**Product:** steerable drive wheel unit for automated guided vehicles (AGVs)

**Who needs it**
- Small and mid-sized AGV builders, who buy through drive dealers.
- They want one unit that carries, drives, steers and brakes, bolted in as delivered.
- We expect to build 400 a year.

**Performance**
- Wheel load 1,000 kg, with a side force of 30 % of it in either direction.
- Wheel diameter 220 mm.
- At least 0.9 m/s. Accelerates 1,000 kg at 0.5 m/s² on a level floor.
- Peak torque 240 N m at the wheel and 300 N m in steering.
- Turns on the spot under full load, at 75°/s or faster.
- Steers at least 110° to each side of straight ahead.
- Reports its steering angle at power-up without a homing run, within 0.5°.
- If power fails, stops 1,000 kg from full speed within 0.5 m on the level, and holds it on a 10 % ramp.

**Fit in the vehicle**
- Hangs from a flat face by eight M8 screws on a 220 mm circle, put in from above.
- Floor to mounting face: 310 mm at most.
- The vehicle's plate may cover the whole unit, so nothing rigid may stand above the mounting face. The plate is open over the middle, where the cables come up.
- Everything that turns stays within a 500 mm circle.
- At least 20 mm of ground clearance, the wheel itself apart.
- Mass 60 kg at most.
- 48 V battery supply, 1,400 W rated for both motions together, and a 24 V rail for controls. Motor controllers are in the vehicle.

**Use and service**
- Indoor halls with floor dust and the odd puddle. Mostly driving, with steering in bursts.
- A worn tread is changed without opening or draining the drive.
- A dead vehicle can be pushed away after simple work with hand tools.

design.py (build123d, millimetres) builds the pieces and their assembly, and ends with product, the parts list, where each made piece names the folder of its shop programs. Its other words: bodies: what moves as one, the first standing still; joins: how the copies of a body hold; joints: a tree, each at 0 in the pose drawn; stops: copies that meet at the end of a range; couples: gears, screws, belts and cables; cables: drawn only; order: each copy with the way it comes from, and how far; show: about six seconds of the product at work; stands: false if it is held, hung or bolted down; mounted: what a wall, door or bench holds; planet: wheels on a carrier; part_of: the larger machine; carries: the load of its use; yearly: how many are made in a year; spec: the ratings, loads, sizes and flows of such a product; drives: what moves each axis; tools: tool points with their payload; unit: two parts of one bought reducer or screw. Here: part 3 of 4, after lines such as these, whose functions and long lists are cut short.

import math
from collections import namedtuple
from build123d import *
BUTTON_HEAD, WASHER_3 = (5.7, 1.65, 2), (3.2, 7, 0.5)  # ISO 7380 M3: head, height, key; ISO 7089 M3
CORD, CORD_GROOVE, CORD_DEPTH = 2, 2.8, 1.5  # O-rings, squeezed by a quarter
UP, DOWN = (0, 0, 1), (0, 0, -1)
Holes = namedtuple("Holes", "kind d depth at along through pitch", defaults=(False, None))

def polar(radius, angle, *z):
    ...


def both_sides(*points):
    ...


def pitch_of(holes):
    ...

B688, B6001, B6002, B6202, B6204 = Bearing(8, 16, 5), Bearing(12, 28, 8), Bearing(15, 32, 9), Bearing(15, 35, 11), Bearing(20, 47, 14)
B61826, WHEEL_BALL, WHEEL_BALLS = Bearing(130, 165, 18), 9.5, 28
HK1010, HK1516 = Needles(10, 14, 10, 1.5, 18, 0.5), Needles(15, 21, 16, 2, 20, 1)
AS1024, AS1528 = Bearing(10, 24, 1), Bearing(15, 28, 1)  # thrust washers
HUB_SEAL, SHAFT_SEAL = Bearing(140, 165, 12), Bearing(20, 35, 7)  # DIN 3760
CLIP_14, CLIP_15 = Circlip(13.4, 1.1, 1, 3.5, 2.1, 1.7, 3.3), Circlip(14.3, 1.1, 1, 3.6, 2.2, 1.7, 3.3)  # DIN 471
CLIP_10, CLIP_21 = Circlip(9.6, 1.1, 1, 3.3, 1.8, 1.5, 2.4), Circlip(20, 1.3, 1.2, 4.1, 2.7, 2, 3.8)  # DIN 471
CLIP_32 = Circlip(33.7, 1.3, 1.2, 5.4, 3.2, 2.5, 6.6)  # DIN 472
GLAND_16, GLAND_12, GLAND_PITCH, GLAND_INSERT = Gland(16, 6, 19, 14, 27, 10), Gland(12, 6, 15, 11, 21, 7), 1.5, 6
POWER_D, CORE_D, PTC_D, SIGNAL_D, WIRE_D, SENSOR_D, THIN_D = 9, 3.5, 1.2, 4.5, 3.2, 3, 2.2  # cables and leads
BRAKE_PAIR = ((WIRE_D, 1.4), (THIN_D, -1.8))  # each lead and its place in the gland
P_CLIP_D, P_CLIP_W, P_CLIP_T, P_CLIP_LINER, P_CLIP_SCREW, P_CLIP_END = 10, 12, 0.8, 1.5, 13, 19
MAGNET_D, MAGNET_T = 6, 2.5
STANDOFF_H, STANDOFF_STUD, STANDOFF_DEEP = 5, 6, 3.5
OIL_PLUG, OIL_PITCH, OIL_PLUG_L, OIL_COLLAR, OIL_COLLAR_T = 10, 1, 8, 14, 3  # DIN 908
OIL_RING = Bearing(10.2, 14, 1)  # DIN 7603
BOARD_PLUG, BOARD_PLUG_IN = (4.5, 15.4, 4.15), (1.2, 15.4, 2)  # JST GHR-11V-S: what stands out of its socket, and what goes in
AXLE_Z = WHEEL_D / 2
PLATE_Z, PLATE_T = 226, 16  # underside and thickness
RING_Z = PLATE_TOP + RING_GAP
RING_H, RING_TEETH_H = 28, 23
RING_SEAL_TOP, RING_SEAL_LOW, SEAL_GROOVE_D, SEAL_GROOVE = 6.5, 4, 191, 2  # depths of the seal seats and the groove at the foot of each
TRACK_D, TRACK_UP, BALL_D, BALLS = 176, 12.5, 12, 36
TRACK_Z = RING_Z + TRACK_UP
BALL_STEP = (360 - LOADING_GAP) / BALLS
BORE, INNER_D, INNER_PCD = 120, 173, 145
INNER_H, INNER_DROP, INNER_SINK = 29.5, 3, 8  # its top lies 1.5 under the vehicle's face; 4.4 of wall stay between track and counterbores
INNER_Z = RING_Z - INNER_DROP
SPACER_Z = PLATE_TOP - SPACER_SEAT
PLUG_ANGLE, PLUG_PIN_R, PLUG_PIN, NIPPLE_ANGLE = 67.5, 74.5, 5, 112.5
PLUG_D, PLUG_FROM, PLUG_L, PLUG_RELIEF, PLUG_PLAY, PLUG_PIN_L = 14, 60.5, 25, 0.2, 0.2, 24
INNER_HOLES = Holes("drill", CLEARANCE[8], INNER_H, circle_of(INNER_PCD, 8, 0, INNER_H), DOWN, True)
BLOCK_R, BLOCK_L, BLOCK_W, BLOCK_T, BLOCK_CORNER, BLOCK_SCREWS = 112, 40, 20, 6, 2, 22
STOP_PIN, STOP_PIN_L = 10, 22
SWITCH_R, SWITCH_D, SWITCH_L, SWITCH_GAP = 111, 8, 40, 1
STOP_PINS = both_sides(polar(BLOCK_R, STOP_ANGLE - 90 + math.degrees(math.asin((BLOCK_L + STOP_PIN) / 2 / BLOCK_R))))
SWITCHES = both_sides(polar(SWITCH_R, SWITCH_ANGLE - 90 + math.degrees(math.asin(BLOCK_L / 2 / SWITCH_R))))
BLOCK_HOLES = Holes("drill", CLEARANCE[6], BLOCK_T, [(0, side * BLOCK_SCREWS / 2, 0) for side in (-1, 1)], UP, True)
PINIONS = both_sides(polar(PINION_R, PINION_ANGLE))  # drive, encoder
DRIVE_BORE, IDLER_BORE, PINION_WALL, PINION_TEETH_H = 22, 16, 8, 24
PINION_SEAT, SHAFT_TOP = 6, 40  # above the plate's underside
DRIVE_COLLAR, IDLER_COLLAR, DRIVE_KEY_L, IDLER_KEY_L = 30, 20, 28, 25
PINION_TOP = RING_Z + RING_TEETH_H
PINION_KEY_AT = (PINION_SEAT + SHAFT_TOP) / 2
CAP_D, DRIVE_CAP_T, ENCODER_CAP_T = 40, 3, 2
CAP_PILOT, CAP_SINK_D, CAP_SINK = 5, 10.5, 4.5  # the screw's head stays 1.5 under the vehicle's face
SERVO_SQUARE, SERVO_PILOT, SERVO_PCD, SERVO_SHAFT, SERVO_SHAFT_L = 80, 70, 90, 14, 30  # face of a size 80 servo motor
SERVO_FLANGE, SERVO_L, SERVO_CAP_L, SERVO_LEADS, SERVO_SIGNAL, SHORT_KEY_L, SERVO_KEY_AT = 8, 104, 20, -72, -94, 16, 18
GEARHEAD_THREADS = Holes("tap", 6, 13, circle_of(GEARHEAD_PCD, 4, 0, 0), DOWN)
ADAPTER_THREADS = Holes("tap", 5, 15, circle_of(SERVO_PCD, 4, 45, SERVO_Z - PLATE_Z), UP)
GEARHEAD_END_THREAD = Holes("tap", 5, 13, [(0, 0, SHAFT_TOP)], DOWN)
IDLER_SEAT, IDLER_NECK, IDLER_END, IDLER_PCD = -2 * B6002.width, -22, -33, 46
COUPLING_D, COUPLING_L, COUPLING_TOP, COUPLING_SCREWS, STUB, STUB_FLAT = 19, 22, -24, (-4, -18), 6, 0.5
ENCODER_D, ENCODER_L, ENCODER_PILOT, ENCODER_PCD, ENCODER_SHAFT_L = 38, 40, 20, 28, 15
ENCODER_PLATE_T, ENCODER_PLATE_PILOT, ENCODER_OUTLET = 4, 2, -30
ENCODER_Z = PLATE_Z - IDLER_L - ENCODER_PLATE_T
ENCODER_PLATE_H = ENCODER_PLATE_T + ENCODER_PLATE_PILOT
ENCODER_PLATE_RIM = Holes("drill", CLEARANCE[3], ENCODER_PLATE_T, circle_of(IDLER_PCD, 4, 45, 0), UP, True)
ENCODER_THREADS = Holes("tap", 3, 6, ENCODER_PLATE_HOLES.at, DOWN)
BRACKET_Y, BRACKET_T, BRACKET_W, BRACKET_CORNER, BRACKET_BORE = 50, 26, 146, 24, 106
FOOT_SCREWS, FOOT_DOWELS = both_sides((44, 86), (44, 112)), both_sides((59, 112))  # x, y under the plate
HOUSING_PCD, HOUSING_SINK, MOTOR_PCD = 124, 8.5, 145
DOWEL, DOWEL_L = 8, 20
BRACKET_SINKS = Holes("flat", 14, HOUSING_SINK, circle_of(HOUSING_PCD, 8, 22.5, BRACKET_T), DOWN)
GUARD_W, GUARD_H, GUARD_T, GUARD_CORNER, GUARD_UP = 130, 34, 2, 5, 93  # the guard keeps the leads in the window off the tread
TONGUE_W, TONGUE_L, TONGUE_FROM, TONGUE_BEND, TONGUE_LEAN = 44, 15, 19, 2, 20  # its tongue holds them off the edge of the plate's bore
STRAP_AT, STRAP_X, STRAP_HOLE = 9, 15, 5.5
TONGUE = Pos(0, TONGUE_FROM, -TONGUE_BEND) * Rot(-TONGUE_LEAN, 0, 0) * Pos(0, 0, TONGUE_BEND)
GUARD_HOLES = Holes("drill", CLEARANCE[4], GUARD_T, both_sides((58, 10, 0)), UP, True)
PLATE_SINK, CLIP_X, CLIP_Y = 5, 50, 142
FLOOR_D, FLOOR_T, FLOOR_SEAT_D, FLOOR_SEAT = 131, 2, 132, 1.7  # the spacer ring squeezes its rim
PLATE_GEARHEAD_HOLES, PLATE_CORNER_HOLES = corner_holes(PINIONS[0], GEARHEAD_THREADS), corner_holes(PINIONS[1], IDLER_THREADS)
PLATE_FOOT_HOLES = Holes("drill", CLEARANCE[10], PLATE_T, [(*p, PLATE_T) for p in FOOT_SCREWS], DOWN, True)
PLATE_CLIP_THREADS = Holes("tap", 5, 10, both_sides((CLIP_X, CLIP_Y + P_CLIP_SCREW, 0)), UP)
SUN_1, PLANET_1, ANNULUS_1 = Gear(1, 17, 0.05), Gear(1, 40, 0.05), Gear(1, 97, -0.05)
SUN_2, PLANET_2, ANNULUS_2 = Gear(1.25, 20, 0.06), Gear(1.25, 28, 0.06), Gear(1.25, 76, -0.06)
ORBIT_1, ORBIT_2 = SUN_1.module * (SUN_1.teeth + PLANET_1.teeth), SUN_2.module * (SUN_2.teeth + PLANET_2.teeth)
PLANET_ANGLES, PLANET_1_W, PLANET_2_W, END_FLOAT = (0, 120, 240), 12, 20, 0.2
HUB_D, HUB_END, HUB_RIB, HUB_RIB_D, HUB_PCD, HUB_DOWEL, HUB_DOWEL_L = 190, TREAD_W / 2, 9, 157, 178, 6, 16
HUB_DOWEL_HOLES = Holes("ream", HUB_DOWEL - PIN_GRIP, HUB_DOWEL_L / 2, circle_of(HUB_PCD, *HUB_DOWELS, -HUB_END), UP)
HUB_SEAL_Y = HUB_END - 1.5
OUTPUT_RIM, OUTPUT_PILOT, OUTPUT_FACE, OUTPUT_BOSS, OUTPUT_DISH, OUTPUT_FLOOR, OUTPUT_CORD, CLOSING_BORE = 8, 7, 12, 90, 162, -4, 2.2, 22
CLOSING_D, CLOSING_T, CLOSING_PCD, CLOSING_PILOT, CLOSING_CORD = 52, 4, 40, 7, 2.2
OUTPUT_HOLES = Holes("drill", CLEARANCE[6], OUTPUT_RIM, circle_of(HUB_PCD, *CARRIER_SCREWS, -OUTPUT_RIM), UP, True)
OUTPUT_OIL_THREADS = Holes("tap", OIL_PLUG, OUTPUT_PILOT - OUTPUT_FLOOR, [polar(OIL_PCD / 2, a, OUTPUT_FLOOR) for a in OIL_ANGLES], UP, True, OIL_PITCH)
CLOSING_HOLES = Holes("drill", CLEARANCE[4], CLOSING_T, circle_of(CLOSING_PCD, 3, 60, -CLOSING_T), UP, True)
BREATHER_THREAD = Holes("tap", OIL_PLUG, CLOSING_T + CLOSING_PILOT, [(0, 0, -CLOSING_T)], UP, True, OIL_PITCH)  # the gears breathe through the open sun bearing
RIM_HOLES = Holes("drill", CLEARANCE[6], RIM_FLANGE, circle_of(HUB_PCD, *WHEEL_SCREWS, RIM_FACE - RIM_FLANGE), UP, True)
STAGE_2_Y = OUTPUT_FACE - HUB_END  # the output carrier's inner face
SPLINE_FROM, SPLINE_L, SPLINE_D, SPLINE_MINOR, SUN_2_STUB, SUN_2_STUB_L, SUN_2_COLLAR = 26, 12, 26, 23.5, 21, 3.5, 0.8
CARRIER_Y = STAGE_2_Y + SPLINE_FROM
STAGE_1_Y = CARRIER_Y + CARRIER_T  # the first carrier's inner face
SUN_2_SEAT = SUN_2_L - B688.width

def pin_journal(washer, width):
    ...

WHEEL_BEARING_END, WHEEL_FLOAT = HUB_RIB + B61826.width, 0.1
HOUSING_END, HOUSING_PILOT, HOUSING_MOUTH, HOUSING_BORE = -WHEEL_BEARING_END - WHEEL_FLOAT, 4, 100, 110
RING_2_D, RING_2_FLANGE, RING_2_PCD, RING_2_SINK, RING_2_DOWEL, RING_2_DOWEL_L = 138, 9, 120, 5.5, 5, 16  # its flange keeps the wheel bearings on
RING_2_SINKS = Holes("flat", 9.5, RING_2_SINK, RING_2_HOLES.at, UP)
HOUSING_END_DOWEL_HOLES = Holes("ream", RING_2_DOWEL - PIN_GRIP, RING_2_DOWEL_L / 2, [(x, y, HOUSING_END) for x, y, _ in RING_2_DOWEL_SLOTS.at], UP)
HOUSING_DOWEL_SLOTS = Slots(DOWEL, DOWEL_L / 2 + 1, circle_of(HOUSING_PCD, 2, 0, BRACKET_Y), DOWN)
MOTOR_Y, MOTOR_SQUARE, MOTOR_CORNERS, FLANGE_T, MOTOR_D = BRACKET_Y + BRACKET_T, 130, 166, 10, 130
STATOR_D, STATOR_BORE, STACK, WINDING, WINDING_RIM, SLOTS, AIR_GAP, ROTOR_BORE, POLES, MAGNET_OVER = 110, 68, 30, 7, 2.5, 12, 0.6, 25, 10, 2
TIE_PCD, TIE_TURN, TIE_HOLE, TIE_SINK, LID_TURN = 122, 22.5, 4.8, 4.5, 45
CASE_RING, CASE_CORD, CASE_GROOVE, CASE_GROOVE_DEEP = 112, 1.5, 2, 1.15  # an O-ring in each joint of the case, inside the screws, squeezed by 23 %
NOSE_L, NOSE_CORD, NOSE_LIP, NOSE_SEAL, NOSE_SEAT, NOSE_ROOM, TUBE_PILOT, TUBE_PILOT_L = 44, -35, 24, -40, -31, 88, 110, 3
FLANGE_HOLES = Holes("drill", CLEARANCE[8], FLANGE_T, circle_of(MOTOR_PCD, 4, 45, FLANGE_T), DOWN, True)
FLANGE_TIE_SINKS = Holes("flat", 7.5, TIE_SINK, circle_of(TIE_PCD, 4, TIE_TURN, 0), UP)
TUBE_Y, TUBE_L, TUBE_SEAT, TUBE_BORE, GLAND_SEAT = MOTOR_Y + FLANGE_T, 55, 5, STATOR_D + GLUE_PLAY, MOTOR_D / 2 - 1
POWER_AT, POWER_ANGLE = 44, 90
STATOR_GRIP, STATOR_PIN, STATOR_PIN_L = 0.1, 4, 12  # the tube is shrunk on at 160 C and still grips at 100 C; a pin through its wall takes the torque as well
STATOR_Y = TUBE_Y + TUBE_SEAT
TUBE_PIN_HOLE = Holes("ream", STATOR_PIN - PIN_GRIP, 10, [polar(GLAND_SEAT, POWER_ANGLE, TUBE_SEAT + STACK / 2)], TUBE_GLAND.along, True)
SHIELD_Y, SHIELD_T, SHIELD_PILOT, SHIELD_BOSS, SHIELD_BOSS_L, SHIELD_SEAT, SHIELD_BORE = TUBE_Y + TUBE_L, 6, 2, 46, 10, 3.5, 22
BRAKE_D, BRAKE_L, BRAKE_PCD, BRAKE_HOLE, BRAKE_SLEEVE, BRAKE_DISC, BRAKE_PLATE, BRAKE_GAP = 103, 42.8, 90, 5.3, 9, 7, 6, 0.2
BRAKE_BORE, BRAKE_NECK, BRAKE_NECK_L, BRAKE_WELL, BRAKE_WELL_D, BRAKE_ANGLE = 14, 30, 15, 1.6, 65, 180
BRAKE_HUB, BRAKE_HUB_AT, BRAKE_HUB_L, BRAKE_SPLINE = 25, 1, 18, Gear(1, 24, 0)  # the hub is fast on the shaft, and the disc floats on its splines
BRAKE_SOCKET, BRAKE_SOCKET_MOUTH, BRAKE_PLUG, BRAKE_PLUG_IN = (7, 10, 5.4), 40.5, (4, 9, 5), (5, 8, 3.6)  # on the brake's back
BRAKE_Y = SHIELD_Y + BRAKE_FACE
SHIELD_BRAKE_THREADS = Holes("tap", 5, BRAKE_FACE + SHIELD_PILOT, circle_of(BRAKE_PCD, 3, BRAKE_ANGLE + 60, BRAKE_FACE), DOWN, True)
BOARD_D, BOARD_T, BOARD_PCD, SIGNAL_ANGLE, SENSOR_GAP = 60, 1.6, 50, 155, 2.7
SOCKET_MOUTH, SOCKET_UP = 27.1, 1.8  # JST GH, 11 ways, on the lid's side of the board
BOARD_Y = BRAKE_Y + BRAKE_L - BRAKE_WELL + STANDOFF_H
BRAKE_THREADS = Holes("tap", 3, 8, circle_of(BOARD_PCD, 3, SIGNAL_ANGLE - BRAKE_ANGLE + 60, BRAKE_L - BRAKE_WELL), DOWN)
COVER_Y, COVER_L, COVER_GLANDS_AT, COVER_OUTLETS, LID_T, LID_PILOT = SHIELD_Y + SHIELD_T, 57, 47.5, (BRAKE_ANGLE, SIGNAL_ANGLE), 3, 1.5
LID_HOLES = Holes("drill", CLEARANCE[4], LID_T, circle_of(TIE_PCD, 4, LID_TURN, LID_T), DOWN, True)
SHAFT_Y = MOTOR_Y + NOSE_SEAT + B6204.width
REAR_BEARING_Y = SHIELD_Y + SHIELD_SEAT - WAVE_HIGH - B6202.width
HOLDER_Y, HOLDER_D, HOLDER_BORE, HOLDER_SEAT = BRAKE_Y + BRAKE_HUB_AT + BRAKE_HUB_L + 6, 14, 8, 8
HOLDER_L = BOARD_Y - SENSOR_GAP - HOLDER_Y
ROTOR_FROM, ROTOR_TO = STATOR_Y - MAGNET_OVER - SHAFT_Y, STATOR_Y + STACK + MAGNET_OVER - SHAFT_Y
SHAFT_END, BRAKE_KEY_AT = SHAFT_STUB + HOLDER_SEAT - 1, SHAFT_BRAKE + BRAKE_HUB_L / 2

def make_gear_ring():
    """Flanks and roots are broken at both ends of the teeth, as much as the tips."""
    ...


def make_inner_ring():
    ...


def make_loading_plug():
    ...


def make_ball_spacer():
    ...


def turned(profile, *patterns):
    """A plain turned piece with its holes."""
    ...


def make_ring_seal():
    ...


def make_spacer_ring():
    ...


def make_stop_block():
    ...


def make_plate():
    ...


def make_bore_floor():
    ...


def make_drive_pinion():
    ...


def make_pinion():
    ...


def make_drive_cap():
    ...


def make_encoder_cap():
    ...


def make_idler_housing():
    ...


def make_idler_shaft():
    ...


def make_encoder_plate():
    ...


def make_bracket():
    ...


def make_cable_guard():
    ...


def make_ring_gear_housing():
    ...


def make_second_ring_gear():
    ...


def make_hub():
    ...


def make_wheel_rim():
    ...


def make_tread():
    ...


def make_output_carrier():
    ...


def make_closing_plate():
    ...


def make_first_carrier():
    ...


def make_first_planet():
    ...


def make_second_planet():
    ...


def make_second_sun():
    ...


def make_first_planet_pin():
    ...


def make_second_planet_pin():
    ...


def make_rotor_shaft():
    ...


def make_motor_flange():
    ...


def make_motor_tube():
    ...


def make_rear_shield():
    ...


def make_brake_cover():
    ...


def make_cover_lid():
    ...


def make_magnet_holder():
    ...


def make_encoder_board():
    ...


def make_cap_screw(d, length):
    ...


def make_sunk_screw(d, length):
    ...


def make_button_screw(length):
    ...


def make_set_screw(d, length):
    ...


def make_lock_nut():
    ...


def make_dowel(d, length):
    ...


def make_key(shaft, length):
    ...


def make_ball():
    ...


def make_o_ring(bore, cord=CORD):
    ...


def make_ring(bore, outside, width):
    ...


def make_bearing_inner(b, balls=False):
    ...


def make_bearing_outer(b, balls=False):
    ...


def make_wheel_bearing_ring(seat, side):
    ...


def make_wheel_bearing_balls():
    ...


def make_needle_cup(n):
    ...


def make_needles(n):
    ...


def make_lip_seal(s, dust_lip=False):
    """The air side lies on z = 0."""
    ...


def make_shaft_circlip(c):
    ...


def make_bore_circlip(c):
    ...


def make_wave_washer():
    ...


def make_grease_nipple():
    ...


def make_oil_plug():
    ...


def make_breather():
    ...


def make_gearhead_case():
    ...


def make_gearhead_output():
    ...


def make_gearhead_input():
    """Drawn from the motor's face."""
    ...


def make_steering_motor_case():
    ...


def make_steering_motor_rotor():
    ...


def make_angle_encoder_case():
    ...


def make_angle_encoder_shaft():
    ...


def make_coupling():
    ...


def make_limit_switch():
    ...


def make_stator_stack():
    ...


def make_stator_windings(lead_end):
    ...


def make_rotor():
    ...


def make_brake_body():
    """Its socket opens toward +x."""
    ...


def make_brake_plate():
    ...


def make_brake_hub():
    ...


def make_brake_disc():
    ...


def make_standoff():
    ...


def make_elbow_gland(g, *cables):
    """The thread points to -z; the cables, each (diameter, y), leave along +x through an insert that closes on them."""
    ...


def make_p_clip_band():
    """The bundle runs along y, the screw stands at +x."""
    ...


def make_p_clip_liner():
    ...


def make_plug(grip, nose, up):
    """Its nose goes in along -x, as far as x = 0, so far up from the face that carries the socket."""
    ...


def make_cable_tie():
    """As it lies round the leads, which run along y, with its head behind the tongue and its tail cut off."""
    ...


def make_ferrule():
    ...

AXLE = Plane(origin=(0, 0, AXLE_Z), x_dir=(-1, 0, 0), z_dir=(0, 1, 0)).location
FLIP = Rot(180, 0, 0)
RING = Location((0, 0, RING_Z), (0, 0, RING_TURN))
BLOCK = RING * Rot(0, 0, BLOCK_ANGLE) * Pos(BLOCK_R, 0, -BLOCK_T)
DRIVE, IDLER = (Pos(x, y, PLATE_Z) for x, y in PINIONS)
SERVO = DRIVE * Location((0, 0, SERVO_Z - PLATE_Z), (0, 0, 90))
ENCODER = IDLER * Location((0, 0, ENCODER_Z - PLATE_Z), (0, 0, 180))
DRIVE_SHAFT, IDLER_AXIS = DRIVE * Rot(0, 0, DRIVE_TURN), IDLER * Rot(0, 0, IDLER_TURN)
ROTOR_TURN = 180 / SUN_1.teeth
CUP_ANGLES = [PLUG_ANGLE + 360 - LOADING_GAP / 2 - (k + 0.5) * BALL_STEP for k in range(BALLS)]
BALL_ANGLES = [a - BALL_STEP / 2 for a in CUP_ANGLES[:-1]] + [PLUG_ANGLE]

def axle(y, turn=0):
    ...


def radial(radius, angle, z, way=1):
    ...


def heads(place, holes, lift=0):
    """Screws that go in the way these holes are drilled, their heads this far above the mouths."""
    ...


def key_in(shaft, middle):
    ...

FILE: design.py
def stage_1(z):
    return [axle(STAGE_1_Y + z, a) * Location((ORBIT_1 / 2, 0, 0), (0, 0, -a * ANNULUS_1.teeth / PLANET_1.teeth)) for a in PLANET_ANGLES]


def stage_2(z):
    return [axle(STAGE_2_Y + z, a) * Location((ORBIT_2 / 2, 0, 0), (0, 0, -a * ANNULUS_2.teeth / PLANET_2.teeth)) for a in PLANET_ANGLES]


def elbow(y, angle):
    return AXLE * Plane(origin=polar(GLAND_SEAT, angle, y), x_dir=DOWN, z_dir=polar(1, angle, 0)).location


GUARD = axle(BRACKET_Y - GUARD_T) * Pos(0, GUARD_UP, 0)
CABLE_TIE = GUARD * TONGUE * Pos(0, STRAP_AT, GUARD_T)
BOARD = axle(BOARD_Y + BOARD_T, SIGNAL_ANGLE) * FLIP
BOARD_SOCKET = BOARD * FLIP * Pos(SOCKET_MOUTH, 0, SOCKET_UP)
BRAKE_OUTLET = axle(BRAKE_Y, BRAKE_ANGLE) * Pos(BRAKE_SOCKET_MOUTH, 0, BRAKE_L + BRAKE_SOCKET[2] / 2)
POWER_GLAND = elbow(TUBE_Y + POWER_AT, POWER_ANGLE)
BRAKE_GLAND, SIGNAL_GLAND = (elbow(COVER_Y + COVER_GLANDS_AT, a) for a in COVER_OUTLETS)
CLIPS = [Plane(origin=(x, y, PLATE_Z), x_dir=(0, 1, 0), z_dir=DOWN).location for x, y in both_sides((CLIP_X, CLIP_Y))]
SWITCH_TOP = RING_Z - BLOCK_T - SWITCH_GAP


# ================================================================ leads
def spot(place, *point):
    return tuple((place * Pos(*point)).position)


def coil(*marks):
    """Corners of a lead that lies round the bore, through marks (angle, radius, z)."""
    points = []
    for (a, r, z), (b, s, w) in zip(marks, marks[1:]):
        count = max(round(abs(b - a) / 30), 1)
        points += [polar((r + (s - r) * k / count) * 1.03, a + (b - a) * k / count, z + (w - z) * k / count) for k in range(count)]
    return points + [polar(marks[-1][1], marks[-1][0], marks[-1][2])]


def lead(d, colour, *points):
    """A lead along these corners, each rounded as widely as its neighbours allow."""
    points = [Vector(p) for p in points]
    legs = [b - a for a, b in zip(points, points[1:])]
    need = [0, *(math.tan(math.radians(a.get_angle(b)) / 2) + 1e-6 for a, b in zip(legs, legs[1:])), 0]
    room = [leg.length / (need[k] + need[k + 1]) for k, leg in enumerate(legs)] if len(legs) > 1 else []
    way = [(points[0], legs[0])]
    for k in range(1, len(legs)):
        back = need[k] * min(room[k - 1], room[k], 60)
        way += [(points[k] - legs[k - 1].normalized() * back, legs[k - 1]), (points[k] + legs[k].normalized() * back, legs[k])]
    way.append((points[-1], legs[-1]))
    way = [a for a, b in zip(way, way[1:]) if (b[0] - a[0]).length > 1] + way[-1:]
    return {"d": d, "finish": colour, "through": [["steering frame", [round(v, 2) for v in p], [round(v, 4) for v in t.normalized()]] for p, t in way]}


RED, BLACK, WHITE = "#c8202a plastic", "black rubber", "white plastic"
LOOM_Z, BUNDLE_Z = 201, PLATE_Z - P_CLIP_D / 2 - P_CLIP_LINER - P_CLIP_T
SIDE_X = 76  # where leads climb beside the traction motor
POWER_BELOW = (spot(CABLE_TIE, 0, 0, POWER_D / 2)[2] - spot(POWER_GLAND, 0, 0, GLAND_16.high)[2]) / math.cos(math.radians(TONGUE_LEAN))


def through_tie(x, out, below, above):
    """Up the guard's tongue, at this place in the bundle, and straight for so far on each side of the tie."""
    return [spot(CABLE_TIE, -x, along, out) for along in (-below, above)]


def loom(dy, dz, x, out, above, rise):
    """From beside the motor through a clip at (dy, dz), between the bracket's feet, and through the cable tie at (x, out)."""
    side, y, z = math.copysign(1, x), CLIP_Y + dy, BUNDLE_Z + dz
    return [(side * (SIDE_X + dz), y, z), (side * CLIP_X, y, z), (x, y, z), (x, 100, LOOM_Z + out + rise), *through_tie(x, out, 28 - out, above)]


def from_servo(start, reach):
    return [start, (start[0], start[1] + reach, start[2])]


def from_switch(k):
    x, y = SWITCHES[k]
    return [(x, y, SWITCH_TOP - SWITCH_L), (x, y, 186)]


def from_gland(gland, y, reach):
    return [spot(gland, x, y, GLAND_12.high) for x in (0, GLAND_12.nose, GLAND_12.nose + reach)]


def from_plug(socket, grip, gland, d, colour, y=0):
    """From a plug under the lid into the elbow of its gland."""
    return lead(d, colour, spot(socket, grip[0], y, 0), spot(socket, grip[0] + 4, y, 0), spot(gland, 0, y, -GLAND_12.reach - 5), spot(gland, 0, y, GLAND_12.high))


def end_of(cable):
    _, point, way = cable["through"][-1]
    return Plane(origin=point, x_dir=Vector(way).cross(Vector(UP)), z_dir=way).location


def stripped(d, colour, x, y, *corners):
    """A core where it stands out of the power cable's sheath."""
    return lead(d, colour, spot(POWER_END, x, y, 0), spot(POWER_END, x, y, 5), *[spot(POWER_END, *p) for p in corners])


def from_windings(d, colour, x, y):
    return lead(d, colour, spot(POWER_GLAND, x - 1, y, STATOR_D / 2 - WINDING_RIM - 6 - GLAND_SEAT), spot(POWER_GLAND, x - 1, y, GLAND_16.high))


SERVO_PLUS, SERVO_MINUS, SERVO_ENCODER = (spot(SERVO, SERVO_SQUARE / 2 + x, y, z) for x, y, z in ((4, 1.8, SERVO_LEADS), (4, -1.8, SERVO_LEADS), (1, 0, SERVO_SIGNAL)))
ENCODER_START = spot(ENCODER, ENCODER_D / 2 + 4, 0, ENCODER_OUTLET)
CORES, PTC_CORES = [polar(0.6 * CORE_D, a) for a in (30, 150, 270)], [polar(0.9 * CORE_D, a) for a in (210, 330)]  # their places in the power cable
STEER_PLUS = lead(WIRE_D, RED, *from_servo(SERVO_PLUS, 20), (-79, 171, 120), (-71, 147, 169), *loom(3.2, 0.2, -6.8, 2, 14, 1), (9, 33, 251),
                  *coil((35, 43, 251), (0, 45, 253), (-60, 53, 262), (-120, 55, 267), (-180, 53, 272), (-225, 58, 278), (-270, 63, 280), (-300, 62, 280), (-330, 56, 276), (-360, 56, 272), (-384, 53, 271)))
STEER_MINUS = lead(WIRE_D, BLACK, *from_servo(SERVO_MINUS, 17), (-71, 164, 120), (-73, 142, 170), *loom(0.4, -2.1, -11.1, 2.4, 16, 1), (7, 30, 248),
                   *coil((35, 40, 244), (0, 44, 246), (-90, 51, 253), (-180, 48, 263), (-226, 52, 268)))
BRAKE_PLUS = lead(WIRE_D, RED, *from_gland(BRAKE_GLAND, BRAKE_PAIR[0][1], 22), (71, 147, 180), *loom(2.3, -1.3, 6.1, 2, 13, 1), (22, 41, 252),
                  *coil((35, 49, 252), (0, 51, 252), (-90, 52, 259), (-150, 46, 264), (-180, 43, 266), (-240, 45, 271), (-270, 50, 272), (-300, 52, 272), (-345, 46, 271)),
                  (44, -12, 272), (40, -38, 275), (16, -57, 279), (-22, -61, 280), (-60, -60, 280))
BRAKE_MINUS = lead(THIN_D, BLACK, *from_gland(BRAKE_GLAND, BRAKE_PAIR[1][1], 11), (83, 141, 171), *loom(-3.3, -1.2, 12.4, 1.9, 9, 1), (26, 41, 247),
                   *coil((30, 53, 253), (0, 57, 255), (-120, 58, 260), (-195, 57, 278), (-225, 63, 278), (-255, 68, 277), (-285, 64, 277), (-305, 57, 277), (-322, 50, 276)))
POWER = lead(POWER_D, BLACK, *[spot(POWER_GLAND, x, 0, GLAND_16.high) for x in (0, GLAND_16.nose)], *through_tie(0, POWER_D / 2, POWER_BELOW, 29), (40, 35, 263), (56, 0, 264), (47, -27, 264))
POWER_END = end_of(POWER)
LEADS = [
    STEER_PLUS, STEER_MINUS, BRAKE_PLUS, BRAKE_MINUS, POWER,
    *[stripped(CORE_D, colour, x, y, (x + 7, y, 20)) for (x, y), colour in zip(CORES, (BLACK, RED, BLACK))],
    *[stripped(PTC_D, WHITE, x, y, (x + 2, -4.7, 12 - x), (x + 11, -4.7, 9 - x), (16 + x, -4.7, -x)) for x, y in PTC_CORES],
    lead(SIGNAL_D, BLACK, *from_gland(SIGNAL_GLAND, 0, 12), (79, 144, 179), *loom(2.7, 2.7, 6.9, 6, 20, 2), (29, 48, 254),
         *coil((30, 57, 248), (-215, 57, 248))),
    lead(SIGNAL_D, BLACK, *from_servo(SERVO_ENCODER, 20), (-82, 173, 99), (-77, 145, 171), *loom(0.2, 2.7, -7.3, 5.9, 21, 4), (-30, 40, 249),
         *coil((150, 51, 243), (320, 51, 243))),
    lead(SIGNAL_D, BLACK, ENCODER_START, (80, *ENCODER_START[1:]), (87, 138, 170), *loom(-1.7, 2, 11.6, 5.2, 16, 3), (30, 43, 249),
         *coil((25, 57, 243), (-220, 57, 243))),
    lead(SENSOR_D, BLACK, *from_switch(0), (-75, 108, 186), (-75, 138, 187), *loom(-3.3, -0.5, -12.1, 5.5, 12, 3), (-26, 38, 245),
         *coil((150, 47, 243), (210, 47, 242), (330, 47, 242))),
    lead(SENSOR_D, BLACK, *from_switch(1), (73, 106, 186), (69, 141, 183), *loom(-0.6, -3.3, 9.5, 1.9, 13, -1), (26, 38, 247),
         *coil((20, 52, 246), (-60, 52, 248), (-200, 52, 248))),
    *[from_windings(CORE_D, BLACK, x, y) for x, y in CORES],
    *[from_windings(PTC_D, WHITE, x, y) for x, y in PTC_CORES],
    *[from_plug(BRAKE_OUTLET, BRAKE_PLUG, BRAKE_GLAND, d, colour, y) for (d, y), colour in zip(BRAKE_PAIR, (RED, BLACK))],
    from_plug(BOARD_SOCKET, BOARD_PLUG, SIGNAL_GLAND, SIGNAL_D, BLACK),
]
FERRULES = [end_of(c) for c in (STEER_PLUS, STEER_MINUS, BRAKE_PLUS, BRAKE_MINUS)]

if __name__ == "__main__":
    ball, cup, ring_seal, ferrule = make_ball(), make_ball_spacer(), make_ring_seal(), make_ferrule()
    m3x10, m4x10, m4x12, m4x80, m5x10, m5x16, m5x20, m5x50 = (make_cap_screw(*s) for s in ((3, 10), (4, 10), (4, 12), (4, 80), (5, 10), (5, 16), (5, 20), (5, 50)))
    m6x20, m6x30, m8x30, m8x40, m10x30 = (make_cap_screw(*s) for s in ((6, 20), (6, 30), (8, 30), (8, 40), (10, 30)))
    block_screw, set_screw, lock_nut, standoff = make_sunk_screw(6, 16), make_set_screw(3, 6), make_lock_nut(), make_standoff()
    dowel, hub_dowel, ring_dowel, stop_pin = (make_dowel(*s) for s in ((DOWEL, DOWEL_L), (HUB_DOWEL, HUB_DOWEL_L), (RING_2_DOWEL, RING_2_DOWEL_L), (STOP_PIN, STOP_PIN_L)))
    short_key, switch, oil_plug, oil_ring = make_key(SERVO_SHAFT, SHORT_KEY_L), make_limit_switch(), make_oil_plug(), make_ring(*OIL_RING)
    clip_10, clip_15 = make_shaft_circlip(CLIP_10), make_shaft_circlip(CLIP_15)
    oil_holes, breather_hole = (axle(-HUB_END), OUTPUT_OIL_THREADS), (axle(OUTPUT_FLOOR - HUB_END), BREATHER_THREAD)
    clip_band, clip_liner, board_screw, board_washer = make_p_clip_band(), make_p_clip_liner(), make_button_screw(5), make_ring(*WASHER_3)
    idler_inner, idler_outer = make_bearing_inner(B6002), make_bearing_outer(B6002)
    wheel_inner, wheel_outer, wheel_balls = make_wheel_bearing_ring(B61826.bore, -1), make_wheel_bearing_ring(B61826.outside, 1), make_wheel_bearing_balls()
    planet_1, pin_1, cup_1, needles_1, washer_1 = make_first_planet(), make_first_planet_pin(), make_needle_cup(HK1010), make_needles(HK1010), make_ring(AS1024.bore + 0.1, *AS1024[1:])
    planet_2, pin_2, cup_2, needles_2, washer_2 = make_second_planet(), make_second_planet_pin(), make_needle_cup(HK1516), make_needles(HK1516), make_ring(AS1528.bore + 0.1, *AS1528[1:])
    case_ring = make_o_ring(CASE_RING, CASE_CORD)
    planet_z = AS1024.width + END_FLOAT / 2
    assembly = Compound(children=[
        RING * make_gear_ring(),  # Gear ring-1
        Pos(0, 0, RING_Z + RING_H - RING_SEAL_TOP) * ring_seal,  # Ring seal-1
        Pos(0, 0, RING_Z + RING_SEAL_LOW) * FLIP * ring_seal,  # Ring seal-2
        BLOCK * make_stop_block(),  # Stop block-1
        *[p * block_screw for p in heads(BLOCK, BLOCK_HOLES)],  # Block screw
        Pos(0, 0, INNER_Z) * make_inner_ring(),  # Inner ring-1
        *[Pos(polar(TRACK_D / 2, a, TRACK_Z)) * ball for a in BALL_ANGLES],  # Slewing ball
        *[radial(polar(TRACK_D / 2, BALL_STEP / 2)[0], a, TRACK_Z) * Rot(0, 90, 0) * cup for a in CUP_ANGLES],  # Ball spacer
        radial(PLUG_FROM, PLUG_ANGLE, TRACK_Z) * make_loading_plug(),  # Loading plug-1
        Pos(polar(PLUG_PIN_R, PLUG_ANGLE, INNER_Z + INNER_H - PLUG_PIN_L)) * make_dowel(PLUG_PIN, PLUG_PIN_L),  # Plug pin-1
        radial(BORE / 2 - 0.15, NIPPLE_ANGLE, TRACK_Z, -1) * make_grease_nipple(),  # Grease nipple-1
        Pos(0, 0, SPACER_Z) * make_spacer_ring(),  # Spacer ring-1
        *[p * m8x40 for p in heads(Pos(0, 0, INNER_Z), INNER_HOLES, -INNER_SINK)],  # Ring screw
        Pos(0, 0, PLATE_Z) * make_plate(),  # Plate-1
        Pos(0, 0, SPACER_Z - FLOOR_SEAT) * make_bore_floor(),  # Bore floor-1
        *[Pos(x, y, PLATE_Z) * stop_pin for x, y in STOP_PINS],  # Stop pin
        *[Pos(x, y, SWITCH_TOP) * switch for x, y in SWITCHES],  # Limit switch
        *[Pos(x, y, PLATE_Z) * FLIP * lock_nut for x, y in SWITCHES],  # Switch nut
        *[p * clip_band for p in CLIPS],  # Cable clip
        *[p * clip_liner for p in CLIPS],  # Clip liner
        *[p * m5x10 for p in heads(Pos(0, 0, PLATE_Z), PLATE_CLIP_THREADS, 2 * P_CLIP_T + 0.2)],  # Clip screw
        *[p * ferrule for p in FERRULES],  # Ferrule
        DRIVE_SHAFT * Pos(0, 0, PINION_SEAT) * make_drive_pinion(),  # Drive pinion-1
        DRIVE_SHAFT * key_in(DRIVE_BORE, PINION_KEY_AT) * make_key(DRIVE_BORE, DRIVE_KEY_L),  # Drive key-1
        IDLER_AXIS * Pos(0, 0, PINION_SEAT) * make_pinion(),  # Pinion-1
        IDLER_AXIS * key_in(IDLER_BORE, PINION_KEY_AT) * make_key(IDLER_BORE, IDLER_KEY_L),  # Pinion key-1
        Pos(*PINIONS[0], PINION_TOP) * make_drive_cap(),  # Drive cap-1
        Pos(*PINIONS[0], PINION_TOP + DRIVE_CAP_T) * make_sunk_screw(5, 20),  # Drive cap screw-1
        Pos(*PINIONS[1], PINION_TOP) * make_encoder_cap(),  # Encoder cap-1
        Pos(*PINIONS[1], PINION_TOP + ENCODER_CAP_T - CAP_SINK) * make_cap_screw(6, 16),  # Encoder cap screw-1
        *[p * m5x20 for p in heads(Pos(0, 0, PLATE_Z), PLATE_CORNER_HOLES)],  # Corner screw
        *[p * m6x20 for p in heads(Pos(0, 0, PLATE_Z), PLATE_GEARHEAD_HOLES)],  # Gearhead screw
        DRIVE * make_gearhead_case(),  # Gearhead case-1
        DRIVE_SHAFT * make_gearhead_output(),  # Gearhead output-1
        SERVO * make_gearhead_input(),  # Gearhead input-1
        SERVO * make_steering_motor_case(),  # Steering motor case-1
        SERVO * make_steering_motor_rotor(),  # Steering motor rotor-1
        SERVO * key_in(SERVO_SHAFT, SERVO_KEY_AT) * short_key,  # Motor key-1
        *[p * m5x20 for p in heads(DRIVE, ADAPTER_THREADS, SERVO_FLANGE)],  # Steering motor screw
        IDLER * make_idler_housing(),  # Idler housing-1
        IDLER_AXIS * make_idler_shaft(),  # Idler shaft-1
        *[IDLER * Pos(0, 0, z) * idler_inner for z in (-B6002.width, IDLER_SEAT)],  # Idler bearing inner
        *[IDLER * Pos(0, 0, z) * idler_outer for z in (-B6002.width, IDLER_SEAT)],  # Idler bearing outer
        IDLER * make_bore_circlip(CLIP_32),  # Idler bore circlip-1
        IDLER * Pos(0, 0, IDLER_SEAT - CLIP_15.thick) * clip_15,  # Idler shaft circlip-1
        IDLER_AXIS * Pos(0, 0, COUPLING_TOP) * make_coupling(),  # Coupling-1
        *[IDLER_AXIS * radial(STUB / 2 - STUB_FLAT + 6, 0, COUPLING_TOP + z) * set_screw for z in COUPLING_SCREWS],  # Coupling screw
        ENCODER * make_encoder_plate(),  # Encoder plate-1
        ENCODER * make_angle_encoder_case(),  # Angle encoder case-1
        IDLER_AXIS * Pos(0, 0, ENCODER_Z - PLATE_Z) * make_angle_encoder_shaft(),  # Angle encoder shaft-1
        *[p * m3x10 for p in heads(ENCODER, ENCODER_THREADS, ENCODER_PLATE_H)],  # Encoder screw
        *[p * m3x10 for p in heads(ENCODER, ENCODER_PLATE_RIM)],  # Encoder plate screw
        axle(BRACKET_Y) * make_bracket(),  # Bracket-1
        *[p * m10x30 for p in heads(Pos(0, 0, PLATE_Z), PLATE_FOOT_HOLES, -PLATE_SINK)],  # Bracket screw
        *[Pos(x, y, PLATE_Z - DOWEL_L / 2) * dowel for x, y in FOOT_DOWELS],  # Bracket dowel
        GUARD * make_cable_guard(),  # Cable guard-1
        *[p * m4x10 for p in heads(GUARD, GUARD_HOLES)],  # Guard screw
        CABLE_TIE * make_cable_tie(),  # Cable tie-1
        AXLE * make_ring_gear_housing(),  # Ring gear housing-1
        *[p * m8x30 for p in heads(axle(BRACKET_Y), BRACKET_SINKS, -HOUSING_SINK)],  # Housing screw
        *[p * dowel for p in heads(AXLE, HOUSING_DOWEL_SLOTS, -DOWEL_L / 2)],  # Housing dowel
        *[axle(y) * wheel_inner for y in (HUB_RIB, -WHEEL_BEARING_END)],  # Wheel bearing inner
        *[axle(y) * wheel_outer for y in (HUB_RIB, -WHEEL_BEARING_END)],  # Wheel bearing outer
        *[axle(y) * wheel_balls for y in (HUB_RIB, -WHEEL_BEARING_END)],  # Wheel bearing balls
        AXLE * make_second_ring_gear(),  # Second ring gear-1
        *[p * m5x16 for p in heads(AXLE, RING_2_SINKS, -RING_2_SINK)],  # Ring gear screw
        *[p * ring_dowel for p in heads(AXLE, HOUSING_END_DOWEL_HOLES, -RING_2_DOWEL_L / 2)],  # Ring gear dowel
        AXLE * make_hub(),  # Hub-1
        AXLE * make_wheel_rim(),  # Wheel rim-1
        AXLE * make_tread(),  # Tread-1
        *[p * m6x30 for p in heads(AXLE, RIM_HOLES)],  # Wheel screw
        axle(HUB_SEAL_Y) * FLIP * make_lip_seal(HUB_SEAL, dust_lip=True),  # Hub seal-1
        axle(-HUB_END) * make_output_carrier(),  # Output carrier-1
        axle(OUTPUT_CORD + CORD_GROOVE / 2 - HUB_END) * make_o_ring(B61826.outside - 2 * CORD_DEPTH),  # Carrier O-ring-1
        *[p * m6x20 for p in heads(axle(-HUB_END), OUTPUT_HOLES)],  # Carrier screw
        *[p * hub_dowel for p in heads(AXLE, HUB_DOWEL_HOLES, -HUB_DOWEL_L / 2)],  # Hub dowel
        axle(OUTPUT_FLOOR - HUB_END) * make_closing_plate(),  # Closing plate-1
        axle(OUTPUT_FLOOR + CLOSING_CORD + CORD_GROOVE / 2 - HUB_END) * make_o_ring(CLOSING_BORE - 2 * CORD_DEPTH),  # Closing O-ring-1
        *[p * m4x10 for p in heads(axle(OUTPUT_FLOOR - HUB_END), CLOSING_HOLES)],  # Closing screw
        *[p * oil_ring for p in heads(*oil_holes) + heads(*breather_hole)],  # Sealing ring
        *[p * oil_plug for p in heads(*oil_holes, OIL_RING.width)],  # Oil plug
        heads(*breather_hole, OIL_RING.width)[0] * make_breather(),  # Breather-1
        *[p * pin_2 for p in stage_2(0)],  # Second planet pin
        *[p * planet_2 for p in stage_2(planet_z)],  # Second planet
        *[p * cup_2 for p in stage_2(planet_z + (PLANET_2_W - HK1516.width) / 2)],  # Second needle cup
        *[p * needles_2 for p in stage_2(planet_z + (PLANET_2_W - HK1516.width) / 2)],  # Second needles
        *[p * washer_2 for p in stage_2(0) + stage_2(AS1528.width + PLANET_2_W + END_FLOAT)],  # Second thrust washer
        *[p * clip_15 for p in stage_2(pin_journal(AS1528, PLANET_2_W))],  # Second planet circlip
        axle(STAGE_2_Y, 180 / SUN_2.teeth) * make_second_sun(),  # Second sun-1
        axle(STAGE_2_Y - B6001.width) * make_bearing_inner(B6001, balls=True),  # Sun bearing inner-1
        axle(STAGE_2_Y - B6001.width) * make_bearing_outer(B6001, balls=True),  # Sun bearing outer-1
        axle(STAGE_2_Y + SUN_2_SEAT) * make_bearing_inner(B688),  # Pilot bearing inner-1
        axle(STAGE_2_Y + SUN_2_SEAT) * make_bearing_outer(B688),  # Pilot bearing outer-1
        axle(CARRIER_Y) * make_first_carrier(),  # First carrier-1
        axle(CARRIER_Y + SPLINE_L, -30) * make_shaft_circlip(CLIP_21),  # Sun circlip-1
        *[p * pin_1 for p in stage_1(0)],  # First planet pin
        *[p * planet_1 for p in stage_1(planet_z)],  # First planet
        *[p * cup_1 for p in stage_1(planet_z + (PLANET_1_W - HK1010.width) / 2)],  # First needle cup
        *[p * needles_1 for p in stage_1(planet_z + (PLANET_1_W - HK1010.width) / 2)],  # First needles
        *[p * washer_1 for p in stage_1(0) + stage_1(AS1024.width + PLANET_1_W + END_FLOAT)],  # First thrust washer

        *[p * clip_10 for p in stage_1(pin_journal(AS1024, PLANET_1_W))],  # First planet circlip
        axle(MOTOR_Y) * make_motor_flange(),  # Motor flange-1
        axle(MOTOR_Y + NOSE_CORD + CORD_GROOVE / 2) * make_o_ring(HOUSING_MOUTH - 2 * CORD_DEPTH),  # Nose O-ring-1
        axle(MOTOR_Y + NOSE_SEAL + SHAFT_SEAL.width) * FLIP * make_lip_seal(SHAFT_SEAL),  # Shaft seal-1
        *[p * m8x30 for p in heads(axle(MOTOR_Y), FLANGE_HOLES)],  # Motor screw
        axle(SHAFT_Y, ROTOR_TURN) * make_rotor_shaft(),  # Rotor shaft-1
        axle(SHAFT_Y + ROTOR_FROM) * make_rotor(),  # Traction rotor-1
        axle(MOTOR_Y + NOSE_SEAT) * make_bearing_inner(B6204, balls=True),  # Front bearing inner-1
        axle(MOTOR_Y + NOSE_SEAT) * make_bearing_outer(B6204, balls=True),  # Front bearing outer-1
        axle(REAR_BEARING_Y) * make_bearing_inner(B6202, balls=True),  # Rear bearing inner-1
        axle(REAR_BEARING_Y) * make_bearing_outer(B6202, balls=True),  # Rear bearing outer-1
        axle(REAR_BEARING_Y + B6202.width) * make_wave_washer(),  # Wave washer-1
        axle(TUBE_Y) * make_motor_tube(),  # Motor tube-1
        axle(STATOR_Y) * make_stator_stack(),  # Traction stator-1
        heads(axle(TUBE_Y), TUBE_PIN_HOLE, -STATOR_PIN_L)[0] * make_dowel(STATOR_PIN, STATOR_PIN_L),  # Stator pin-1
        axle(STATOR_Y) * FLIP * make_stator_windings(False),  # Front windings-1
        axle(STATOR_Y + STACK) * make_stator_windings(True),  # Rear windings-1
        axle(SHIELD_Y) * make_rear_shield(),  # Rear shield-1
        *[axle(y + side * CASE_GROOVE_DEEP / 2) * case_ring for y, side in ((TUBE_Y, 1), (SHIELD_Y, 1), (COVER_Y, -1), (COVER_Y + COVER_L, -1))],  # Case O-ring
        *[p * m4x80 for p in heads(axle(MOTOR_Y), FLANGE_TIE_SINKS, -TIE_SINK)],  # Tie screw
        axle(SHAFT_Y, ROTOR_TURN) * key_in(BRAKE_BORE, BRAKE_KEY_AT) * short_key,  # Motor key-2
        axle(BRAKE_Y, BRAKE_ANGLE) * make_brake_body(),  # Brake body-1
        axle(BRAKE_Y + BRAKE_DISC + BRAKE_GAP, BRAKE_ANGLE) * make_brake_plate(),  # Brake plate-1
        axle(BRAKE_Y + BRAKE_HUB_AT, ROTOR_TURN) * make_brake_hub(),  # Brake hub-1
        axle(BRAKE_Y + BRAKE_GAP / 2, ROTOR_TURN) * make_brake_disc(),  # Brake disc-1
        axle(BRAKE_Y + BRAKE_HUB_AT + BRAKE_HUB_L) * make_shaft_circlip(CLIP_14),  # Brake circlip-1
        BRAKE_OUTLET * make_plug(BRAKE_PLUG, BRAKE_PLUG_IN, BRAKE_SOCKET[2] / 2),  # Brake plug-1
        *[p * m5x50 for p in heads(axle(SHIELD_Y), SHIELD_BRAKE_THREADS, BRAKE_L)],  # Brake screw
        axle(HOLDER_Y) * make_magnet_holder(),  # Magnet holder-1
        axle(HOLDER_Y + HOLDER_L - MAGNET_T) * turned([(0, 0), (MAGNET_D, 0, 0.15), (MAGNET_D, MAGNET_T, 0.15), (0, MAGNET_T)]),  # Encoder magnet-1
        *[p * standoff for p in heads(axle(BRAKE_Y, BRAKE_ANGLE), BRAKE_THREADS)],  # Standoff
        BOARD * make_encoder_board(),  # Encoder board-1
        BOARD_SOCKET * make_plug(BOARD_PLUG, BOARD_PLUG_IN, SOCKET_UP),  # Board plug-1
        *[p * board_washer for p in heads(axle(BRAKE_Y, BRAKE_ANGLE), BRAKE_THREADS, STANDOFF_H + BOARD_T)],  # Board washer
        *[p * board_screw for p in heads(axle(BRAKE_Y, BRAKE_ANGLE), BRAKE_THREADS, STANDOFF_H + BOARD_T + WASHER_3[2])],  # Board screw
        axle(COVER_Y) * make_brake_cover(),  # Brake cover-1
        axle(COVER_Y + COVER_L) * make_cover_lid(),  # Cover lid-1
        *[p * m4x12 for p in heads(axle(COVER_Y + COVER_L), LID_HOLES)],  # Lid screw
        POWER_GLAND * make_elbow_gland(GLAND_16, (POWER_D, 0)),  # Power gland-1
        BRAKE_GLAND * make_elbow_gland(GLAND_12, *BRAKE_PAIR),  # Brake gland-1
        SIGNAL_GLAND * make_elbow_gland(GLAND_12, (SIGNAL_D, 0)),  # Signal gland-1
    ])


# ================================================================ product
def copies(name, *numbers):
    """Copies 1 to n of a piece, or those from the first number to the second."""
    return [f"{name}-{k}" for k in range(numbers[0] if len(numbers) > 1 else 1, numbers[-1] + 1)]


def one(*names):
    return [f"{name}-1" for name in names]


def made(name, material, finish):
    return {name: {"folder": name.lower().replace(" ", "_"), "material": material, "finish": finish}}


def bought(what, *names, **more):
    return {name: {"bought": what, **more} for name in names}


def tapped(*patterns):
    return [{"male": False, "d": h.d, "pitch": pitch_of(h), "from": list(p), "to": list(Vector(p) + Vector(h.along) * h.depth)} for h in patterns for p in h.at]


def male(d, pitch, length):
    return [{"male": True, "d": d, "pitch": pitch, "from": [0, 0, 0], "to": [0, 0, -length]}]


def put(names, way=None, travel=60, **more):
    return {"put": [names] if isinstance(names, str) else names, **({"from": list(way), "travel": travel} if way else {}), **more}


def hinge(name, on, moves, at, axis, **more):
    return {"name": name, "type": "hinge", "on": on, "moves": moves, "at": list(at), "axis": list(axis), **more}


def outward(place):
    return tuple(Plane(place).z_dir)


def loaded(name, angle):
    """A ball or spacer goes in through the loading hole and is pushed round the track."""
    return put(name, polar(-1, PLUG_ANGLE, 0), 45, turn={"at": [0, 0, TRACK_Z], "axis": list(UP), "angle": PLUG_ANGLE - angle})


def plugged(name, gland):
    """A plug comes down in front of its socket, on the side of its gland, and is pushed in."""
    return put(name, path=[[6 * v for v in outward(gland)], [20 * v for v in MOTOR_SIDE]])


def planet_set(stage, k):
    return [f"{stage} planet-{k}", f"{stage} needle cup-{k}", f"{stage} needles-{k}"]


def planet_steps(stage):
    return [put(copies(f"{stage} planet pin", 3), MOTOR_SIDE, 30), put(copies(f"{stage} thrust washer", 3), MOTOR_SIDE, 40), *[put(f"@{stage} planet {k}", MOTOR_SIDE, 40) for k in THREE],
            put(copies(f"{stage} thrust washer", 4, 6), MOTOR_SIDE, 20), put(copies(f"{stage} planet circlip", 3), MOTOR_SIDE, 20)]


def rings(name, k=1):
    return [f"{name} bearing inner-{k}", f"{name} bearing outer-{k}"]


MOTOR_SIDE, FREE_SIDE, THREE, STAGES = (0, 1, 0), (0, -1, 0), (1, 2, 3), ("First", "Second")
ON_AXLE = (0, 0, AXLE_Z)
C45, S355, CRMO, CASE, ALU = "steel C45", "structural steel S355", "alloy steel 42CrMo4", "case-hardening steel 16MnCr5", "aluminium 6061-T6"
BRIGHT, DARK, BLACKENED, ANODISED = "bright steel", "#3a3b3e paint", "blackened steel", "black anodised aluminium"
GEARHEAD = "planetary gearbox 90 mm, 50:1, 110 N m, 2500 N radial at mid-shaft (4000 N peak), keyed shaft 22, for an 80 mm servo motor"
STEERING_MOTOR = "DC servo motor 80 mm, 48 V, 400 W S2 60 min, 1.27 N m, 3000 rpm, 11 A, with encoder"
TRACTION_MOTOR = "frameless servo motor 110 x 30, bore 25, 48 V, 1000 W, 3.2 N m, 3000 rpm, 26 A, with a PTC of 130 C in its windings"
BRAKE = "spring-applied brake 8 N m, 24 V, splined hub with bore 14, 103 x 42.8, with socket and release holes in its back, tapped for an encoder"
ANGLE_ENCODER = "multi-turn absolute encoder 38 mm, shaft 6, 24 V, CANopen"
WHEEL_BEARING = "thin section bearing 61826, 130 x 165 x 18, radial, 43 kN"
P_CLIP = "P-clip 10 mm, band 12 wide, rubber-lined steel, M5"
WHEEL_LOAD_KG, STEERING_PEAK, TRACTION_PEAK = 1000, 300, 240

product = {
    "name": "AGV steering drive wheel unit",
    "yearly": 400,
    "pieces": {
        **made("Gear ring", CRMO, BRIGHT), **made("Inner ring", CRMO, BRIGHT), **made("Loading plug", C45, BRIGHT), **made("Spacer ring", S355, BLACKENED),
        **made("Ball spacer", "acetal (POM)", "white plastic"), **made("Ring seal", "rubber NBR", "black rubber"), **made("Stop block", C45, "zinc steel"),
        **made("Plate", S355, DARK), **made("Drive pinion", C45, BRIGHT), **made("Pinion", C45, BRIGHT), **made("Drive cap", C45, BLACKENED), **made("Encoder cap", C45, BLACKENED),
        **made("Idler housing", ALU, ANODISED), **made("Idler shaft", C45, BRIGHT), **made("Encoder plate", ALU, ANODISED),
        **made("Bracket", "ductile iron", DARK),  # EN-GJS-500-7
        **made("Bore floor", "rubber NBR", "#2f7d5a rubber"),  # fibre-reinforced jointing sheet
        **made("Cable guard", "mild steel S235", DARK), **made("Hub", S355, BLACKENED), **made("Wheel rim", ALU, "aluminium"),
        **made("Ring gear housing", CRMO, BRIGHT), **made("Second ring gear", CRMO, BRIGHT),  # bought quenched and tempered to 30 HRC, and their teeth stay so
        **made("Tread", "TPU", "#a8662a rubber"),
        **made("Output carrier", CRMO, BLACKENED), **made("Closing plate", ALU, "aluminium"), **made("First carrier", CRMO, BRIGHT),
        **made("First planet", CASE, BRIGHT), **made("Second planet", CASE, BRIGHT), **made("First planet pin", CASE, BRIGHT), **made("Second planet pin", CASE, BRIGHT),
        **made("Second sun", CASE, BRIGHT), **made("Rotor shaft", CASE, BRIGHT), **made("Motor flange", ALU, "aluminium"), **made("Motor tube", ALU, ANODISED),
        **made("Rear shield", C45, BLACKENED), **made("Brake cover", ALU, ANODISED), **made("Cover lid", ALU, ANODISED),
        **made("Magnet holder", "brass C360", "brass"), **made("Encoder board", "FR4", "green"),
        **bought("BALL 12", "Slewing ball"), **bought("ISO2338 5x24", "Plug pin"),
        **bought("hardened dowel pin 10 m6 x 22, steel, ISO 8734", "Stop pin", material="hardened steel", finish="ground steel", grams=13.5),
        **bought("ISO2338 8x20", "Bracket dowel", "Housing dowel"), **bought("ISO2338 6x16", "Hub dowel"), **bought("ISO2338 5x16", "Ring gear dowel"), **bought("ISO2338 4x12", "Stator pin"),
        # The socket screws are class 10.9 or better and are set with medium-strength thread locker
        **bought("ISO4762 M8x40", "Ring screw", finish=BLACKENED), **bought("ISO4762 M10x30", "Bracket screw", finish=BLACKENED),
        **bought("ISO4762 M8x30", "Housing screw", "Motor screw", finish=BLACKENED), **bought("ISO4762 M6x30", "Wheel screw", finish=BLACKENED),
        **bought("ISO4762 M6x20", "Carrier screw", "Gearhead screw", finish=BLACKENED), **bought("ISO4762 M6x16", "Encoder cap screw", finish=BLACKENED),
        **bought("ISO4762 M5x16", "Ring gear screw", finish=BLACKENED),
        **bought("ISO4762 M5x20", "Corner screw", "Steering motor screw", finish=BLACKENED), **bought("ISO4762 M5x10", "Clip screw"), **bought("ISO4762 M5x50", "Brake screw"),
        **bought("ISO4762 M4x10", "Closing screw", "Guard screw"), **bought("ISO4762 M4x80", "Tie screw"), **bought("ISO4762 M4x12", "Lid screw"),
        **bought("ISO4762 M3x10", "Encoder screw", "Encoder plate screw"), **bought("ISO7380 M3x5", "Board screw"), **bought("ISO7089 M3", "Board washer"), **bought("ISO4026 M3x6", "Coupling screw"),
        **bought("ISO10642 M6x16", "Block screw"), **bought("ISO10642 M5x20", "Drive cap screw", finish=BLACKENED), **bought("ISO4035 M8x1", "Switch nut"),
        **bought("BEARING 6002", "Idler bearing inner", "Idler bearing outer"), **bought("BEARING 688", "Pilot bearing inner", "Pilot bearing outer"),
        **bought("deep groove ball bearing 6001, open, 12 x 28 x 8", "Sun bearing inner", "Sun bearing outer", material="bearing steel", finish="ground steel", grams=10),
        **bought("deep groove ball bearing 6204-2Z/C3, 20 x 47 x 14", "Front bearing inner", "Front bearing outer", material="bearing steel", finish="ground steel", grams=55),
        **bought("deep groove ball bearing 6202-2Z/C3, 15 x 35 x 11", "Rear bearing inner", "Rear bearing outer", material="bearing steel", finish="ground steel", grams=23),
        **bought(WHEEL_BEARING, "Wheel bearing inner", material="bearing steel", finish="ground steel", grams=370),
        **bought(WHEEL_BEARING, "Wheel bearing outer", material="bearing steel", finish="ground steel", grams=420),
        **bought(WHEEL_BEARING, "Wheel bearing balls", material="steel balls in a brass cage", finish="brass", grams=140),
        **bought("drawn cup needle bearing HK1010, 10 x 14 x 10", "First needle cup", "First needles", material="bearing steel", finish=BRIGHT, grams=2),
        **bought("drawn cup needle bearing HK1516, 15 x 21 x 16", "Second needle cup", "Second needles", material="bearing steel", finish=BRIGHT, grams=7.5),
        **bought("thrust washer AS1024, 10 x 24 x 1", "First thrust washer", material="spring steel", finish=BRIGHT, grams=3),
        **bought("thrust washer AS1528, 15 x 28 x 1", "Second thrust washer", material="spring steel", finish=BRIGHT, grams=3.4),
        **bought("ORING 162x2", "Carrier O-ring", material="rubber NBR"), **bought("ORING 97x2", "Nose O-ring", material="rubber NBR"), **bought("ORING 19x2", "Closing O-ring", material="rubber NBR"),
        **bought("ORING 112x1.5", "Case O-ring", material="rubber NBR"),
        **bought("rotary shaft seal 140 x 165 x 12, type AS with dust lip, nbr", "Hub seal", material="rubber", finish="black rubber", grams=110),
        **bought("rotary shaft seal 20 x 35 x 7, type A, nbr", "Shaft seal", material="rubber", finish="black rubber", grams=10),
        **bought("screw plug DIN908 M10x1, steel, hexagon socket 5", "Oil plug", material="mild steel S235", finish="zinc steel", grams=7.3, threads=male(OIL_PLUG, OIL_PITCH, OIL_PLUG_L)),
        **bought("gearbox breather M10 x 1, brass, 14 across flats, with a sintered filter", "Breather", material="brass", finish="brass", grams=14, threads=male(OIL_PLUG, OIL_PITCH, OIL_PLUG_L)),
        **bought("flat sealing ring DIN 7603 10 x 14 x 1, copper, for M10", "Sealing ring", material="copper", finish="copper", grams=0.64),
        **bought("shaft circlip DIN 471 21 x 1.2, groove 20 x 1.3", "Sun circlip", material="spring steel", finish=BLACKENED, grams=1.4, flexible=True),
        **bought("shaft circlip DIN 471 15 x 1, groove 14.3 x 1.1", "Idler shaft circlip", "Second planet circlip", material="spring steel", finish=BLACKENED, grams=0.7, flexible=True),
        **bought("shaft circlip DIN 471 10 x 1, groove 9.6 x 1.1", "First planet circlip", material="spring steel", finish=BLACKENED, grams=0.35, flexible=True),
        **bought("shaft circlip DIN 471 14 x 1, groove 13.4 x 1.1", "Brake circlip", material="spring steel", finish=BLACKENED, grams=0.6, flexible=True),
        **bought("bore circlip DIN 472 32 x 1.2, groove 33.7 x 1.3", "Idler bore circlip", material="spring steel", finish=BLACKENED, grams=2.3, flexible=True),
        **bought("wave spring washer for bearing 6202, 34.6 x 29 x 0.4, 60 N", "Wave washer", material="spring steel", finish=BRIGHT, grams=0.9, flexible=True),
        **bought("parallel key DIN6885 A 6 x 6 x 28, steel C45", "Drive key", material=C45, finish=BRIGHT, grams=7.5),
        **bought("parallel key DIN6885 A 5 x 5 x 25, steel C45", "Pinion key", material=C45, finish=BRIGHT, grams=4.7),
        **bought("parallel key DIN6885 A 5 x 5 x 16, steel C45", "Motor key", material=C45, finish=BRIGHT, grams=2.9),
        **bought("grease nipple M6, DIN 71412 A, straight", "Grease nipple", material="brass", finish="brass", grams=3.1, threads=male(6, 1, 5.5)),
        **bought(GEARHEAD, "Gearhead case", material="steel", finish="steel", grams=2550, threads=tapped(GEARHEAD_THREADS, ADAPTER_THREADS)),
        **bought(GEARHEAD, "Gearhead output", material="hardened steel", finish=BRIGHT, grams=630, threads=tapped(GEARHEAD_END_THREAD)),
        **bought(GEARHEAD, "Gearhead input", material="hardened steel", finish=BRIGHT, grams=100),
        **bought(STEERING_MOTOR, "Steering motor case", material="steel", finish="black paint", grams=1500),
        **bought(STEERING_MOTOR, "Steering motor rotor", material="steel", finish=BRIGHT, grams=550),
        **bought(ANGLE_ENCODER, "Angle encoder case", material="aluminium", finish="aluminium", grams=115, threads=tapped(ENCODER_THREADS)),
        **bought(ANGLE_ENCODER, "Angle encoder shaft", material="stainless steel", finish=BRIGHT, grams=13),
        **bought("beam coupling 19 x 22, bores 6 and 6", "Coupling", material="aluminium", finish="aluminium", grams=13,
                 threads=tapped(Holes("tap", 3, (COUPLING_D - STUB) / 2, [(COUPLING_D / 2, 0, z) for z in COUPLING_SCREWS], (-1, 0, 0)))),
        **bought("inductive proximity switch M8 x 1, flush, 2 mm, 24 V, PNP, normally closed", "Limit switch", material="brass", finish="nickel", grams=12, threads=male(SWITCH_D, 1, SWITCH_L - 6)),
        **bought(TRACTION_MOTOR, "Traction stator", material="laminated silicon steel", finish="steel", grams=1150),
        **bought(TRACTION_MOTOR, "Front windings", "Rear windings", material="copper, potted", finish="copper", grams=170),
        **bought(TRACTION_MOTOR, "Traction rotor", material="steel with neodymium magnets", finish="nickel", grams=740),
        **bought(BRAKE, "Brake body", material="mild steel S235", finish="zinc steel", grams=1008, threads=tapped(BRAKE_THREADS)),
        **bought(BRAKE, "Brake plate", material="mild steel S235", finish="nitrided grey steel", grams=348),
        **bought(BRAKE, "Brake hub", material=C45, finish=BRIGHT, grams=40),
        **bought(BRAKE, "Brake disc", material="aluminium with friction linings", finish="black linings", grams=104),
